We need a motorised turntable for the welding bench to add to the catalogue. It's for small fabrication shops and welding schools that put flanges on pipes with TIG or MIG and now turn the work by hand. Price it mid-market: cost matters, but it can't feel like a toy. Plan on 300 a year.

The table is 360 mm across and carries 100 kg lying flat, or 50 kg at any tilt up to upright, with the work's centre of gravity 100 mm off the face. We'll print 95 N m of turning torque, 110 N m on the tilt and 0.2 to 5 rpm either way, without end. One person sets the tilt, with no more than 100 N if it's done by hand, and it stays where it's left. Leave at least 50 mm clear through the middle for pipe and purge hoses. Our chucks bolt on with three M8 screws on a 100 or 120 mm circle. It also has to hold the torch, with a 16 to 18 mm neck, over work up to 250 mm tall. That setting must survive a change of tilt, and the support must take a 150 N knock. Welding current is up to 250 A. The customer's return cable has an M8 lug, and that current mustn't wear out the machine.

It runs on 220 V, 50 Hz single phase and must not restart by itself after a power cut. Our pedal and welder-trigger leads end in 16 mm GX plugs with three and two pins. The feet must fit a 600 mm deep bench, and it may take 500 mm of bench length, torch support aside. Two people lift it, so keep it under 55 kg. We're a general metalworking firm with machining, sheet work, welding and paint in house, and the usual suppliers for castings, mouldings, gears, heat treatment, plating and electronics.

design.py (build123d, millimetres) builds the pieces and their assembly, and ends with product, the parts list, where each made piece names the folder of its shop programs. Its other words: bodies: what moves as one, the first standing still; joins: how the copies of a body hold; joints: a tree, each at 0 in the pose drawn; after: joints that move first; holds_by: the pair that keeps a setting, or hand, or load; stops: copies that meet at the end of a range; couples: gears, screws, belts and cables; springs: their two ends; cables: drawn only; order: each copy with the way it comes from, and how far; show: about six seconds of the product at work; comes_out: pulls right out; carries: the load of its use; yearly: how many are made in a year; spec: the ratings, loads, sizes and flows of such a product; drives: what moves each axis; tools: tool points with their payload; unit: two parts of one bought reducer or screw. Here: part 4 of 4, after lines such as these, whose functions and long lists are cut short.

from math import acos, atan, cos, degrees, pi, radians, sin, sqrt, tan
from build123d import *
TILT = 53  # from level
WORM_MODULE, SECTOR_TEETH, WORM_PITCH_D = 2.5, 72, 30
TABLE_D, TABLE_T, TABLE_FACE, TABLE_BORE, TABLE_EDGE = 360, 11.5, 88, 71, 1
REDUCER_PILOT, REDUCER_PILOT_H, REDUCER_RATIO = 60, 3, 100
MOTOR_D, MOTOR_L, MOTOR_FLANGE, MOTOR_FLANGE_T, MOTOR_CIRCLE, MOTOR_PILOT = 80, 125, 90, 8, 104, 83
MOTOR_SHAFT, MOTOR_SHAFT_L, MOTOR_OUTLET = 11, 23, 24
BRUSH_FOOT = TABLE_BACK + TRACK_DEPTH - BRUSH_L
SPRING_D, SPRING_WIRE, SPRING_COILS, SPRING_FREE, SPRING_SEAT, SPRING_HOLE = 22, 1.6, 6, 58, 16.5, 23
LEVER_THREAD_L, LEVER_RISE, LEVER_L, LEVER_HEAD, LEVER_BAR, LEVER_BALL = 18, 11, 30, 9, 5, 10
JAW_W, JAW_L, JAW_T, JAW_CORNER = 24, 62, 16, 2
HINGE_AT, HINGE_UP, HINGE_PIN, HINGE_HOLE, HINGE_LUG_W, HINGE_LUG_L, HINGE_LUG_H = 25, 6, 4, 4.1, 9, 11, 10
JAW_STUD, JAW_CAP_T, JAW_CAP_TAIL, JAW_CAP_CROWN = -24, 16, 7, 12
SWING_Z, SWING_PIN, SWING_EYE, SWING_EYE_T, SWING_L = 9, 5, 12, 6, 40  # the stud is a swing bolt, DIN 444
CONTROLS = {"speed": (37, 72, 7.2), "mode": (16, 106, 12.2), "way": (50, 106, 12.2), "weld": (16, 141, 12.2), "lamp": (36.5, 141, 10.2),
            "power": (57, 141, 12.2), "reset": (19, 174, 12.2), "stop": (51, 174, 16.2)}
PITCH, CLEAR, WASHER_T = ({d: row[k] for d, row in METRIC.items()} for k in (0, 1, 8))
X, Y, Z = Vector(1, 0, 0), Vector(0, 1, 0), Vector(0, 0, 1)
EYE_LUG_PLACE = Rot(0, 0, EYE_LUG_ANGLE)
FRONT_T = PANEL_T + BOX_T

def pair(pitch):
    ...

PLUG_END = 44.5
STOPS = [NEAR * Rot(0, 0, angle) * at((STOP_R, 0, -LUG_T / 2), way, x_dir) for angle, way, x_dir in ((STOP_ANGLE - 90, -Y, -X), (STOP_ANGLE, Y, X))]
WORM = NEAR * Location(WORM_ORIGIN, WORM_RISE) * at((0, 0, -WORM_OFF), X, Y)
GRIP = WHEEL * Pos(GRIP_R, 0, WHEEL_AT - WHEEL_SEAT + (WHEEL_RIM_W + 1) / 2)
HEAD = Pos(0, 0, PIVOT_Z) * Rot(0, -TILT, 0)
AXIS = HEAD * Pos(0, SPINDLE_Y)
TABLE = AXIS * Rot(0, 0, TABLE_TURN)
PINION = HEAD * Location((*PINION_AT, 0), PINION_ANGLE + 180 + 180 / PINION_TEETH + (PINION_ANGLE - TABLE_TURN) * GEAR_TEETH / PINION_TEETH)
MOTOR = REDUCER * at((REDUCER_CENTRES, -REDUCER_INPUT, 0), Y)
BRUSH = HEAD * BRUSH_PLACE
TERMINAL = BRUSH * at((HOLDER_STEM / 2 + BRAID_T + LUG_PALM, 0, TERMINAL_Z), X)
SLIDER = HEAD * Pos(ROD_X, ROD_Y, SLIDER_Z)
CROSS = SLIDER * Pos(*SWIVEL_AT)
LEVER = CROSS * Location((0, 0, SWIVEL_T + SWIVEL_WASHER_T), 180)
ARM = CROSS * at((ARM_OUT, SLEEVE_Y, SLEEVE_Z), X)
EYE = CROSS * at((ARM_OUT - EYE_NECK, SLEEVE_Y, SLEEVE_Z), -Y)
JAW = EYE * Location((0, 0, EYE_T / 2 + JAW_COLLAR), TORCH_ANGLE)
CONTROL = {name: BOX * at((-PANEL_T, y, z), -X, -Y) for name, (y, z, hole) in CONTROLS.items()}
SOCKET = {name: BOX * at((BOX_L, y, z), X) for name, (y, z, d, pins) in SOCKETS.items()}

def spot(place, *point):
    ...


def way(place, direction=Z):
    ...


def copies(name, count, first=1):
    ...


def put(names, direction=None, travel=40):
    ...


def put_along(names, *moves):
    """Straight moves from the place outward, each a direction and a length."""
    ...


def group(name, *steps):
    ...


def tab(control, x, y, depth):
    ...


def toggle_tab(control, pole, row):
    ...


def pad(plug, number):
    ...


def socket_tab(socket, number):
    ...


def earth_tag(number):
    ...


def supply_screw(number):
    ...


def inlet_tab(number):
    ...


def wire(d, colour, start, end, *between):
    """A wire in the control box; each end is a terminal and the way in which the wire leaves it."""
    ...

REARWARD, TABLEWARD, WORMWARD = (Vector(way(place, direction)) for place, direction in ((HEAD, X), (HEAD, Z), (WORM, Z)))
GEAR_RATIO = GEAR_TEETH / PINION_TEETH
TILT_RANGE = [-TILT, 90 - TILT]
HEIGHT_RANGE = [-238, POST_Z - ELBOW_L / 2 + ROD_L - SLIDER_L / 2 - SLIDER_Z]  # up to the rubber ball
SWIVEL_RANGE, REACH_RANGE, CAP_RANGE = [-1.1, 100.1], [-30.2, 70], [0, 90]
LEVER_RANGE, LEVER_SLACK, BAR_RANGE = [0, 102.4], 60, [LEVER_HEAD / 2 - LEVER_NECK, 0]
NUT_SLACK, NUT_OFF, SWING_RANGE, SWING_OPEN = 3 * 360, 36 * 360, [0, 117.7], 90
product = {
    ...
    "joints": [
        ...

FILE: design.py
        {"name": "grip", "type": "hinge", "on": "handwheel", "moves": "grip", "at": spot(GRIP, 0, 0, 0), "axis": list(WORMWARD)},
        {"name": "tilt", "type": "hinge", "on": "frame", "moves": "head", "at": spot(HEAD, 0, 0, 0), "axis": [0, -1, 0], "range": TILT_RANGE},
        {"name": "rotation", "type": "hinge", "on": "head", "moves": "table", "at": spot(AXIS, 0, 0, 0), "axis": list(TABLEWARD)},
        {"name": "pinion", "type": "hinge", "on": "head", "moves": "pinion", "at": spot(PINION, 0, 0, 0), "axis": list(TABLEWARD)},
        {"name": "rotor", "type": "hinge", "on": "head", "moves": "rotor", "at": spot(MOTOR, 0, 0, 0), "axis": [0, 1, 0]},
        {"name": "torch height", "type": "slide", "on": "head", "moves": "slider", "at": spot(SLIDER, 0, 0, 0), "axis": list(TABLEWARD), "range": HEIGHT_RANGE,
         "holds_by": ["Slider cap-1", "Long rod-1"]},
        {"name": "clamp lever", "type": "screw", "on": "slider", "moves": "clamp lever", "at": spot(CROSS, 0, 0, 0), "axis": list(TABLEWARD), "pitch": PITCH[6],
         "range": LEVER_RANGE},
        {"name": "lever bar", "type": "slide", "on": "clamp lever", "moves": "lever bar", "at": spot(LEVER, 0, 0, LEVER_RISE), "axis": way(LEVER, X), "range": BAR_RANGE,
         "holds_by": "hand"},
        {"name": "torch swivel", "type": "hinge", "on": "slider", "moves": "cross head", "at": spot(CROSS, 0, 0, 0), "axis": list(TABLEWARD), "range": SWIVEL_RANGE,
         "after": {"clamp lever": LEVER_SLACK}, "holds_by": ["Swivel washer-1", "Cross head-1"]},
        {"name": "torch reach", "type": "slide", "on": "cross head", "moves": "torch arm", "at": spot(ARM, 0, 0, 0), "axis": list(-REARWARD), "range": REACH_RANGE,
         "comes_out": True, "holds_by": ["Small knob-1", "Short rod-1"]},
        {"name": "torch angle", "type": "hinge", "on": "torch arm", "moves": "torch clamp", "at": spot(EYE, 0, 0, 0), "axis": [0, -1, 0],
         "holds_by": ["Swivel eye-1", "Torch jaw-1"]},
        {"name": "torch bolt", "type": "hinge", "on": "torch clamp", "moves": "torch bolt", "at": spot(JAW, 0, JAW_STUD, SWING_Z), "axis": way(JAW, X),
         "range": SWING_RANGE, "after": {"torch nut": NUT_SLACK}, "holds_by": ["Wing nut-2", "Torch cap-1"]},
        {"name": "torch nut", "type": "screw", "on": "torch bolt", "moves": "torch nut", "at": spot(JAW, 0, JAW_STUD, JAW_T), "axis": [0, -1, 0], "pitch": PITCH[5],
         "range": [0, NUT_OFF], "comes_out": True},
        {"name": "torch cap", "type": "hinge", "on": "torch clamp", "moves": "torch cap", "at": spot(JAW, 0, HINGE_AT, JAW_T + HINGE_UP), "axis": way(JAW, -X),
         "range": CAP_RANGE, "after": {"torch nut": NUT_SLACK, "torch bolt": SWING_OPEN}, "holds_by": ["Wing nut-2", "Torch cap-1"]},
        {"name": "speed", "type": "hinge", "on": "frame", "moves": "speed knob", "at": spot(CONTROL["speed"], 0, 0, 0), "axis": [1, 0, 0], "range": [-150, 150],
         "holds_by": ["Potentiometer shaft-1", "Potentiometer-1"]},
    ],
    "stops": [
        *[{"joint": "tilt", "at": angle, "between": ["Stop bolt-1", screw]} for angle, screw in zip(TILT_RANGE, copies("Stop screw", 2))],
        {"joint": "torch height", "at": HEIGHT_RANGE[0], "between": ["Torch cap-1", "Faceplate-1"]},
        {"joint": "torch height", "at": HEIGHT_RANGE[1], "between": ["Slider-1", "Rod ball-1"]},
        {"joint": "torch swivel", "at": SWIVEL_RANGE[0], "between": ["Short rod-1", "Big knob-1"]},
        {"joint": "torch swivel", "at": SWIVEL_RANGE[1], "between": ["Torch cap-1", "Slider cap-1"]},
        {"joint": "clamp lever", "at": LEVER_RANGE[1], "between": ["Lever bar-1", "Long rod-1"]},
        *[{"joint": "lever bar", "at": end, "between": ["Lever bar-1", "Clamp lever-1"]} for end in BAR_RANGE],
        {"joint": "torch bolt", "at": SWING_RANGE[1], "between": ["Jaw stud-1", "Torch jaw-1"]},
        {"joint": "torch reach", "at": REACH_RANGE[0], "between": ["Torch cap-1", "Lever bar-1"]},
        {"joint": "torch cap", "at": CAP_RANGE[1], "between": ["Torch cap-1", "Torch jaw-1"]},
    ],
    "couples": [
        {"follows": "tilt", "drive": "handwheel", "ratio": 1 / SECTOR_TEETH, "between": ["Worm sector-1", "Worm shaft-1"]},
        {"follows": "pinion", "drive": "rotation", "ratio": -GEAR_RATIO, "between": ["Pinion shaft-1", "Spindle gear-1"]},
        {"follows": "rotor", "drive": "pinion", "ratio": REDUCER_RATIO, "between": ["Reducer worm-1", "Reducer wheel-1"], "unit": True},
    ],
    # Running, 0.65 N m x 100 x 3.5 at 42% over all, at 6.3 A. From rest the gearing gives 23%, and the board's limit of 12.5 A sets the peak
    "drives": [{"joint": "rotation", "by": ["Motor stator-1", "Motor rotor-1"], "rated": 95, "peak": 105, "speed": 30}],
    # Rated 100 kg with the table level, and 50 kg tilted or upright with its centre of gravity 100 off the face: 101 N m with the head
    "tools": [{"on": "Faceplate-1", "at": spot(TABLE, 0, 0, TABLE_FACE), "payload_kg": 100}],
    # The brush slides in its holder, pressed with 42 N when new and 31 N after 10 of wear; it is listed with the head
    "springs": [{"copy": "Brush spring-1", "from": ["head", spot(BRUSH, 0, 0, SPRING_SEAT)], "to": ["head", spot(BRUSH, 0, 0, BRUSH_FOOT)]}],
    # Mains, 220 V 50 Hz, 1.6 A: fused inlet, two-pole power switch, power supply.
    # Earth: inlet, supply and cover each have a stud of their own in the tray; the cover's lead is a loop of 250, so that the box opens.
    # 24 V, 6.5 A: power supply, speed board, its fuse, run relay, shunt, armature fuse and MOSFET, reversing switch, motor socket (two pins a pole), lead, motor.
    # The motor takes 6.3 A, and 12.5 A to break away, which at 9.4 V is 4.9 A from the supply.
    # 12 V, 25 mA, from the board's regulator: the pulse controller and the current sensor. Its 5 V feed the speed potentiometer.
    # Stop circuit, 24 V: stop button and holding relay feed the lamp. Pedal or mode switch pulls in the request relay, which cuts off the reset button,
    # so a reset works only with both off and never starts the table. It feeds the run relay through the reversing switch's third pole.
    # The run relay's second contact triggers the welder through the weld switch. There are no brakes, encoders, position sensors or fans.
    "cables": [
        {"d": 7, "finish": "black rubber", "through": [
            ["frame", spot(SOCKET["motor"], 0, 0, PLUG_END), [1, 0, 0]], ["frame", [320, 175, 150], [0, -1, 0]], ["frame", [270, 40, 150], [-0.5, -0.85, 0]],
            ["frame", [225, 0, 215], [0, 0, 1]], ["head", spot(MOTOR, 0, MOTOR_D / 2 + 12, -MOTOR_OUTLET), list(TABLEWARD)]]},
        *[wire(2.4, colour, inlet_tab(k), toggle_tab("power", k, 0), ((120, 44 + 12 * k, 100), -X)) for k, colour in enumerate(("brown", "blue"))],
        *[wire(2.4, colour, toggle_tab("power", k, 1), supply_screw(k), ((150, 62 - 8 * k, 170 - 9 * k), X)) for k, colour in enumerate(("brown", "blue"))],
        wire(2.4, "green", inlet_tab(2), earth_tag(0), ((200, 36, 84), Z - Y)),
        wire(2.4, "green", earth_tag(1), supply_screw(2), ((217, 42, 142), Z - X)),
        wire(2.4, "green", earth_tag(2), earth_tag(3), ((216, 40, 150), Y - X), ((180, 50, 150), -X), ((140, 52, 128), -Z), ((180, 54, 106), X)),
        *[wire(3, colour, supply_screw(screw), pad("supply", k), ((192 - 6 * k, 52 + 6 * k, 85), -Z)) for k, (screw, colour) in enumerate(((6, "red"), (4, "black")))],
        *[wire(3, colour, pad("motor", k), toggle_tab("way", k, 1), ((66, 58 - 10 * k, 80), Z)) for k, colour in enumerate(("red", "black"))],
        *[wire(2.4, colour, toggle_tab("way", k, 0), toggle_tab("way", 1 - k, 2), ((45 + 5 * k, 50, 106), Z + Y * (k - 0.5) * 2)) for k, colour in enumerate(("red", "black"))],
        *[wire(2.4, colour, toggle_tab("way", k, 0), socket_tab("motor", 2 * k + n), ((140, 64 - 10 * k, 40 - 4 * n), X))
          for k, colour in enumerate(("red", "black")) for n in (0, 1)],
        *[wire(1.4, "grey", tab("speed", x, 0, FRONT_T + 13.5), pad("speed", k), ((60, 34 + 2 * k, 72), X)) for k, x in enumerate((-5, 0, 5))],
        *[wire(1.4, "white", toggle_tab("mode", 0, k), pad("mode", k), ((46, 34, 92 + 3 * k), Y + X), ((110, 42, 88 + 3 * k), X)) for k in (0, 1)],
        # The third pole's two outer tabs are linked, so that it is shut both ways and open in the middle
        wire(1.4, "blue", toggle_tab("way", 2, 0), toggle_tab("way", 2, 2), ((41, 50, 106), Z)),
        *[wire(1.4, "blue", toggle_tab("way", 2, k), pad("way", k), ((100, 47, 94 + 3 * k), X)) for k in (0, 1)],
        *[wire(1.4, colour, tab(name, x, 0, depth), pad(name, k), ((46, 38 + 3 * k, CONTROLS[name][1] - 4), X + Y), ((along, 44 + 3 * k, CONTROLS[name][1] - 30), X - Z))
          for name, colour, pitch, depth, along in (("reset", "white", 5, 23, 130), ("stop", "orange", 9, 34, 120), ("lamp", "violet", 4, 27, 110))
          for k, (x, y) in enumerate(pair(pitch))],
        *[wire(1.4, "white", socket_tab("pedal", k), pad("pedal", k), ((188, 46 + 3 * k, 104), -Z)) for k in (0, 1)],

        wire(2.4, "yellow", socket_tab("trigger", 0), pad("trigger", 0), ((150, 66, 130), -X - Z)),
        wire(2.4, "yellow", socket_tab("trigger", 1), toggle_tab("weld", 0, 1), ((120, 64, 160), -X), ((46, 36, 146), -X - Y)),
        wire(2.4, "yellow", toggle_tab("weld", 0, 0), pad("trigger", 1), ((46, 36, 128), X + Y), ((100, 62, 108), X - Z)),
    ],
    "order": [
        group("near frame", put("Foot-1"), put(copies("Foot pad", 2), -Z), put("Near side plate-1", Z), put(copies("Stop lug", 2), Y), put("Clamp boss-1", Y),
              *[put(f"Stop screw-{k}", way(place), 30) for k, place in enumerate(STOPS, 1)]),
        group("far frame", put("Foot-2"), put(copies("Foot pad", 2, 3), -Z), put("Far side plate-1", Z)),
        *[group(f"pivot {k}", put(f"Pivot flange-{k}"), put(f"Pivot bush-{k}", inward)) for k, inward in ((1, Y), (2, -Y))],
        *[group(f"block {k}", put(f"Worm block-{k}"), put(f"Worm bush-{k}", WORMWARD)) for k in (1, 2)],
        group("worm", put("Worm shaft-1"), put("Thrust washer-1", -WORMWARD), put("@block 1", -WORMWARD),
              put(["Thrust bearing shaft washer-1", "Thrust bearing housing washer-1"], WORMWARD, 160), put("@block 2", WORMWARD, 160), put("Small key-1", -Y)),
        group("sector", put("Worm sector-1"), put("Stop washer-1", -Y), put("Stop bolt-1", -Y)),
        group("reducer", put(["Reducer case-1", "Reducer wheel-1", "Reducer worm-1"]), put("Reducer adapter-1", TABLEWARD), put(copies("Reducer screw", 4), TABLEWARD)),
        group("rear plate", put("Rear plate-1"), put(["Pinion bearing outer ring-1", "Pinion bearing inner ring-1"], TABLEWARD),
              put("Pinion shaft-1", TABLEWARD, 130), put("Pinion key-1", way(PINION, X), 70)),
        group("return", put("Brush holder-1"), put("Insulator-1", REARWARD), put(copies("Holder screw", 4), REARWARD), put("Brush spring-1", TABLEWARD, 70),
              put(["Brush-1", "Brush braid-1"], TABLEWARD, 80), put(["Brush lead-1", *copies("Return lug", 2)], way(TERMINAL)),
              *[put(f"Terminal {part}-1", way(TERMINAL)) for part in ("washer", "lock washer", "screw")]),
        group("head", put("Housing shell-1"), put("Housing drive end-1", -Y), put("Housing end-1", Y), put("Bearing boss-1", TABLEWARD),
              put("Far trunnion-1", Y), put(copies("Dowel", 2), -TABLEWARD), put("Sector dowel-1", -Y),
              put(["Top bearing outer ring-1", "Top bearing inner ring-1"], TABLEWARD), put("Bearing cover-1", TABLEWARD), put(copies("Cover screw", 4), TABLEWARD),
              put("Spindle-1", TABLEWARD, 110), put_along("Hub key-1", (way(TABLE, X), 8), (-TABLEWARD, 80)),
              put("Spindle gear-1", -TABLEWARD, 80), put("Spindle nut-1", -TABLEWARD, 50), put(["Low bearing outer ring-1", "Low bearing inner ring-1"], -TABLEWARD),
              put("@rear plate", -TABLEWARD, 70), put(copies("Rear screw", 4), -TABLEWARD),
              put("@reducer", -TABLEWARD, 100), put(copies("Adapter screw", 2), -TABLEWARD, 110), put(copies("Ear screw", 2), TABLEWARD, 80),
              put("Pinion washer-1", -TABLEWARD), put("Pinion screw-1", -TABLEWARD),
              group("motor", put(["Motor stator-1", "Motor rotor-1"]), put("Small key-2", REARWARD, 60)), put_along("@motor", (-Y, 30), (-TABLEWARD, 110)),
              put(copies("Motor screw", 4), -Y, 130), put("Near trunnion-1", -Y), put("@sector", -Y, 70), put(copies("Sector screw", 4), -Y, 60), put("Pivot shim-1", -Y),
              put("@return", -REARWARD), put(copies("Insulator washer", 3), -REARWARD), put(copies("Insulator screw", 3), -REARWARD)),
        group("cover", put("Box cover-1"), put("Earth stud-4", Y), *[put(f"Earth {part}-4", -Y, 80) for part in ("tag", "lock washer", "nut")]),
        group("box", put("Box tray-1"), put(copies("Box nut", 3), Y, 80), put(copies("Lid nut", 2), -Z, 20), put(copies("Lid nut", 2, 3), Z, 20),
              put([*copies("Standoff", 5), *copies("Earth stud", 3)], -Y), *[put(copies(f"Earth {part}", 3), Y, 80) for part in ("tag", "lock washer", "nut")],
              put("Panel-1", -X), put("Pilot lamp-1", -X), put("Pilot lamp nut-1", X),
              *[put_along([f"On-off switch-{k}", f"On-off lever-{k}"], (X, 60), (Y, 80)) for k in (3, 2, 1)],
              put_along(["Reversing switch-1", "Reversing lever-1"], (X, 35), (Y, 60)), put(copies("Toggle nut", 4), -X),
              put_along(["Potentiometer-1", "Potentiometer shaft-1"], (X, 25), (Y, 60)), put("Potentiometer nut-1", -X), put("Speed knob-1", -X),
              put(["Reset button-1", "Reset button cap-1"], -X), put("Reset button nut-1", X, 45),
              put(["Stop button-1", "Stop button head-1"], -X), put("Stop button nut-1", X),
              put_along(["Motor socket-1", "Pedal socket-1", "Trigger socket-1"], (-X, 20), (Y, 60)), put([*copies("Socket nut", 2), "Motor socket nut-1"], X),
              put("Mains inlet-1", X), put(copies("Box spacer", 3), -Y),
              put("Power supply-1", Y, 90), put(copies("Supply washer", 4), -Y), put(copies("Supply screw", 4), -Y),
              put("Speed board-1", Y, 90), put(copies("Board screw", 5), Y, 90), put("@cover", Y, 90), put(copies("Lid screw", 2), Z), put(copies("Lid screw", 2, 3), -Z)),
        group("post", put("Post foot-1"), put("Post-1", REARWARD), put("Elbow clamp-1", REARWARD)),
        group("holder", put("Slider-1"), put("Cross head-1", TABLEWARD), put("Swivel washer-1", TABLEWARD), put(["Clamp lever-1", "Lever bar-1"], TABLEWARD),
              put("Slider cap-1", REARWARD), put(copies("Slider cap screw", 2), REARWARD), put("Slider bolt-1", -REARWARD),
              put("Wing nut-1", REARWARD), put("Big knob-1", REARWARD)),
        group("torch arm", put("Swivel eye-1"), put("Short rod-1", REARWARD), put("Torch jaw-1", -Y), put("Jaw washer-1", Y), put("Jaw screw-1", Y),
              put("Eye bolt-1", way(EYE * EYE_LUG_PLACE, -Y)), put("Eye wing nut-1", way(EYE * EYE_LUG_PLACE, Y), 10),
              put("Jaw stud-1", -Y), put("Swing pin-1", way(JAW, -X)), put("Torch cap-1", -Y), put("Hinge pin-1", way(JAW, -X)), put("Wing nut-2", -Y)),
        group("far side", put("@far frame"), put("@pivot 2", Y), put(copies("Pivot screw", 4, 5), Y), put("@box", Y), put(copies("Box screw", 3), -Y, 50),
              put(copies("Tie rod", 2), -Y), put(copies("Tie washer", 2, 3), Y, 20), put(copies("Tie screw", 2, 3), Y)),
        group("near side", put("@near frame"), put("@pivot 1", -Y), put(copies("Pivot screw", 4), -Y)),
        # The head lies in a cradle while the two sides slide onto its trunnions and the tie rods' spigots
        put("@head"), put("@far side", Y), put("@near side", -Y), put(copies("Tie washer", 2), -Y), put(copies("Tie screw", 2), -Y),
        put_along("@worm", (way(WORM, -X), 40), (WORMWARD, 280)), *[put(copies(f"Block {part}", 4), -Y) for part in ("dowel", "washer", "screw")],
        put("Handwheel-1", WORMWARD), put("Wheel washer-1", WORMWARD), put("Wheel screw-1", WORMWARD),
        group("grip", put("Grip screw-1"), put("Grip-1", -WORMWARD, 70)), put("@grip", WORMWARD), put("Clamp knob-1", -Y),
        put("Dial-1", -Y), put("Dial washer-1", -Y), put("Dial screw-1", -Y),
        put("Bore liner-1", TABLEWARD, 120), put("Table ring-1", TABLEWARD), put("Faceplate-1", TABLEWARD),
        put(copies("Table bush", 6), TABLEWARD), put(copies("Table screw", 6), TABLEWARD), put("Motor plug-1", X),
        put("@post", REARWARD), put(copies("Post screw", 4), REARWARD), put("Long rod-1", TABLEWARD), put(copies("Elbow screw", 2), -Y),
        put("@holder", TABLEWARD, 150), put("@torch arm", -REARWARD, 90), put("Small knob-1", -TABLEWARD), put("Wing screw-1", TABLEWARD),
        put("Rod ball-1", TABLEWARD),
    ],
    "show": [
        {"move": {"handwheel": -TILT * SECTOR_TEETH}, "seconds": 1.5},
        {"move": {"torch height": -150, "torch reach": 40, "torch angle": 35}, "seconds": 1},
        {"move": {"rotation": 180}, "seconds": 2, "steady": True},
        {"move": {"handwheel": (90 - TILT) * SECTOR_TEETH, "rotation": 360}, "seconds": 2.5, "steady": True},
    ],
    "carries": [{"on": ["Faceplate-1"], "newtons": 1000}],
    "spec": {"grams": 49000, "volts": 220, "watts": 170, "mates": [["Faceplate-1", "PCD 100"], ["Faceplate-1", "PCD 120"]],
             "work": [{"drive": "handwheel", "by": "hand", "out": "tilt", "travel": 90, "newtons": 110000}],
             "loads": [{"joint": "tilt", "newton_metres": 110}, {"joint": "rotation", "newton_metres": 95},
                       {"on": "Long rod-1", "newtons": 150, "way": list(REARWARD), "at": spot(SLIDER, 0, 0, 0)}]},
}
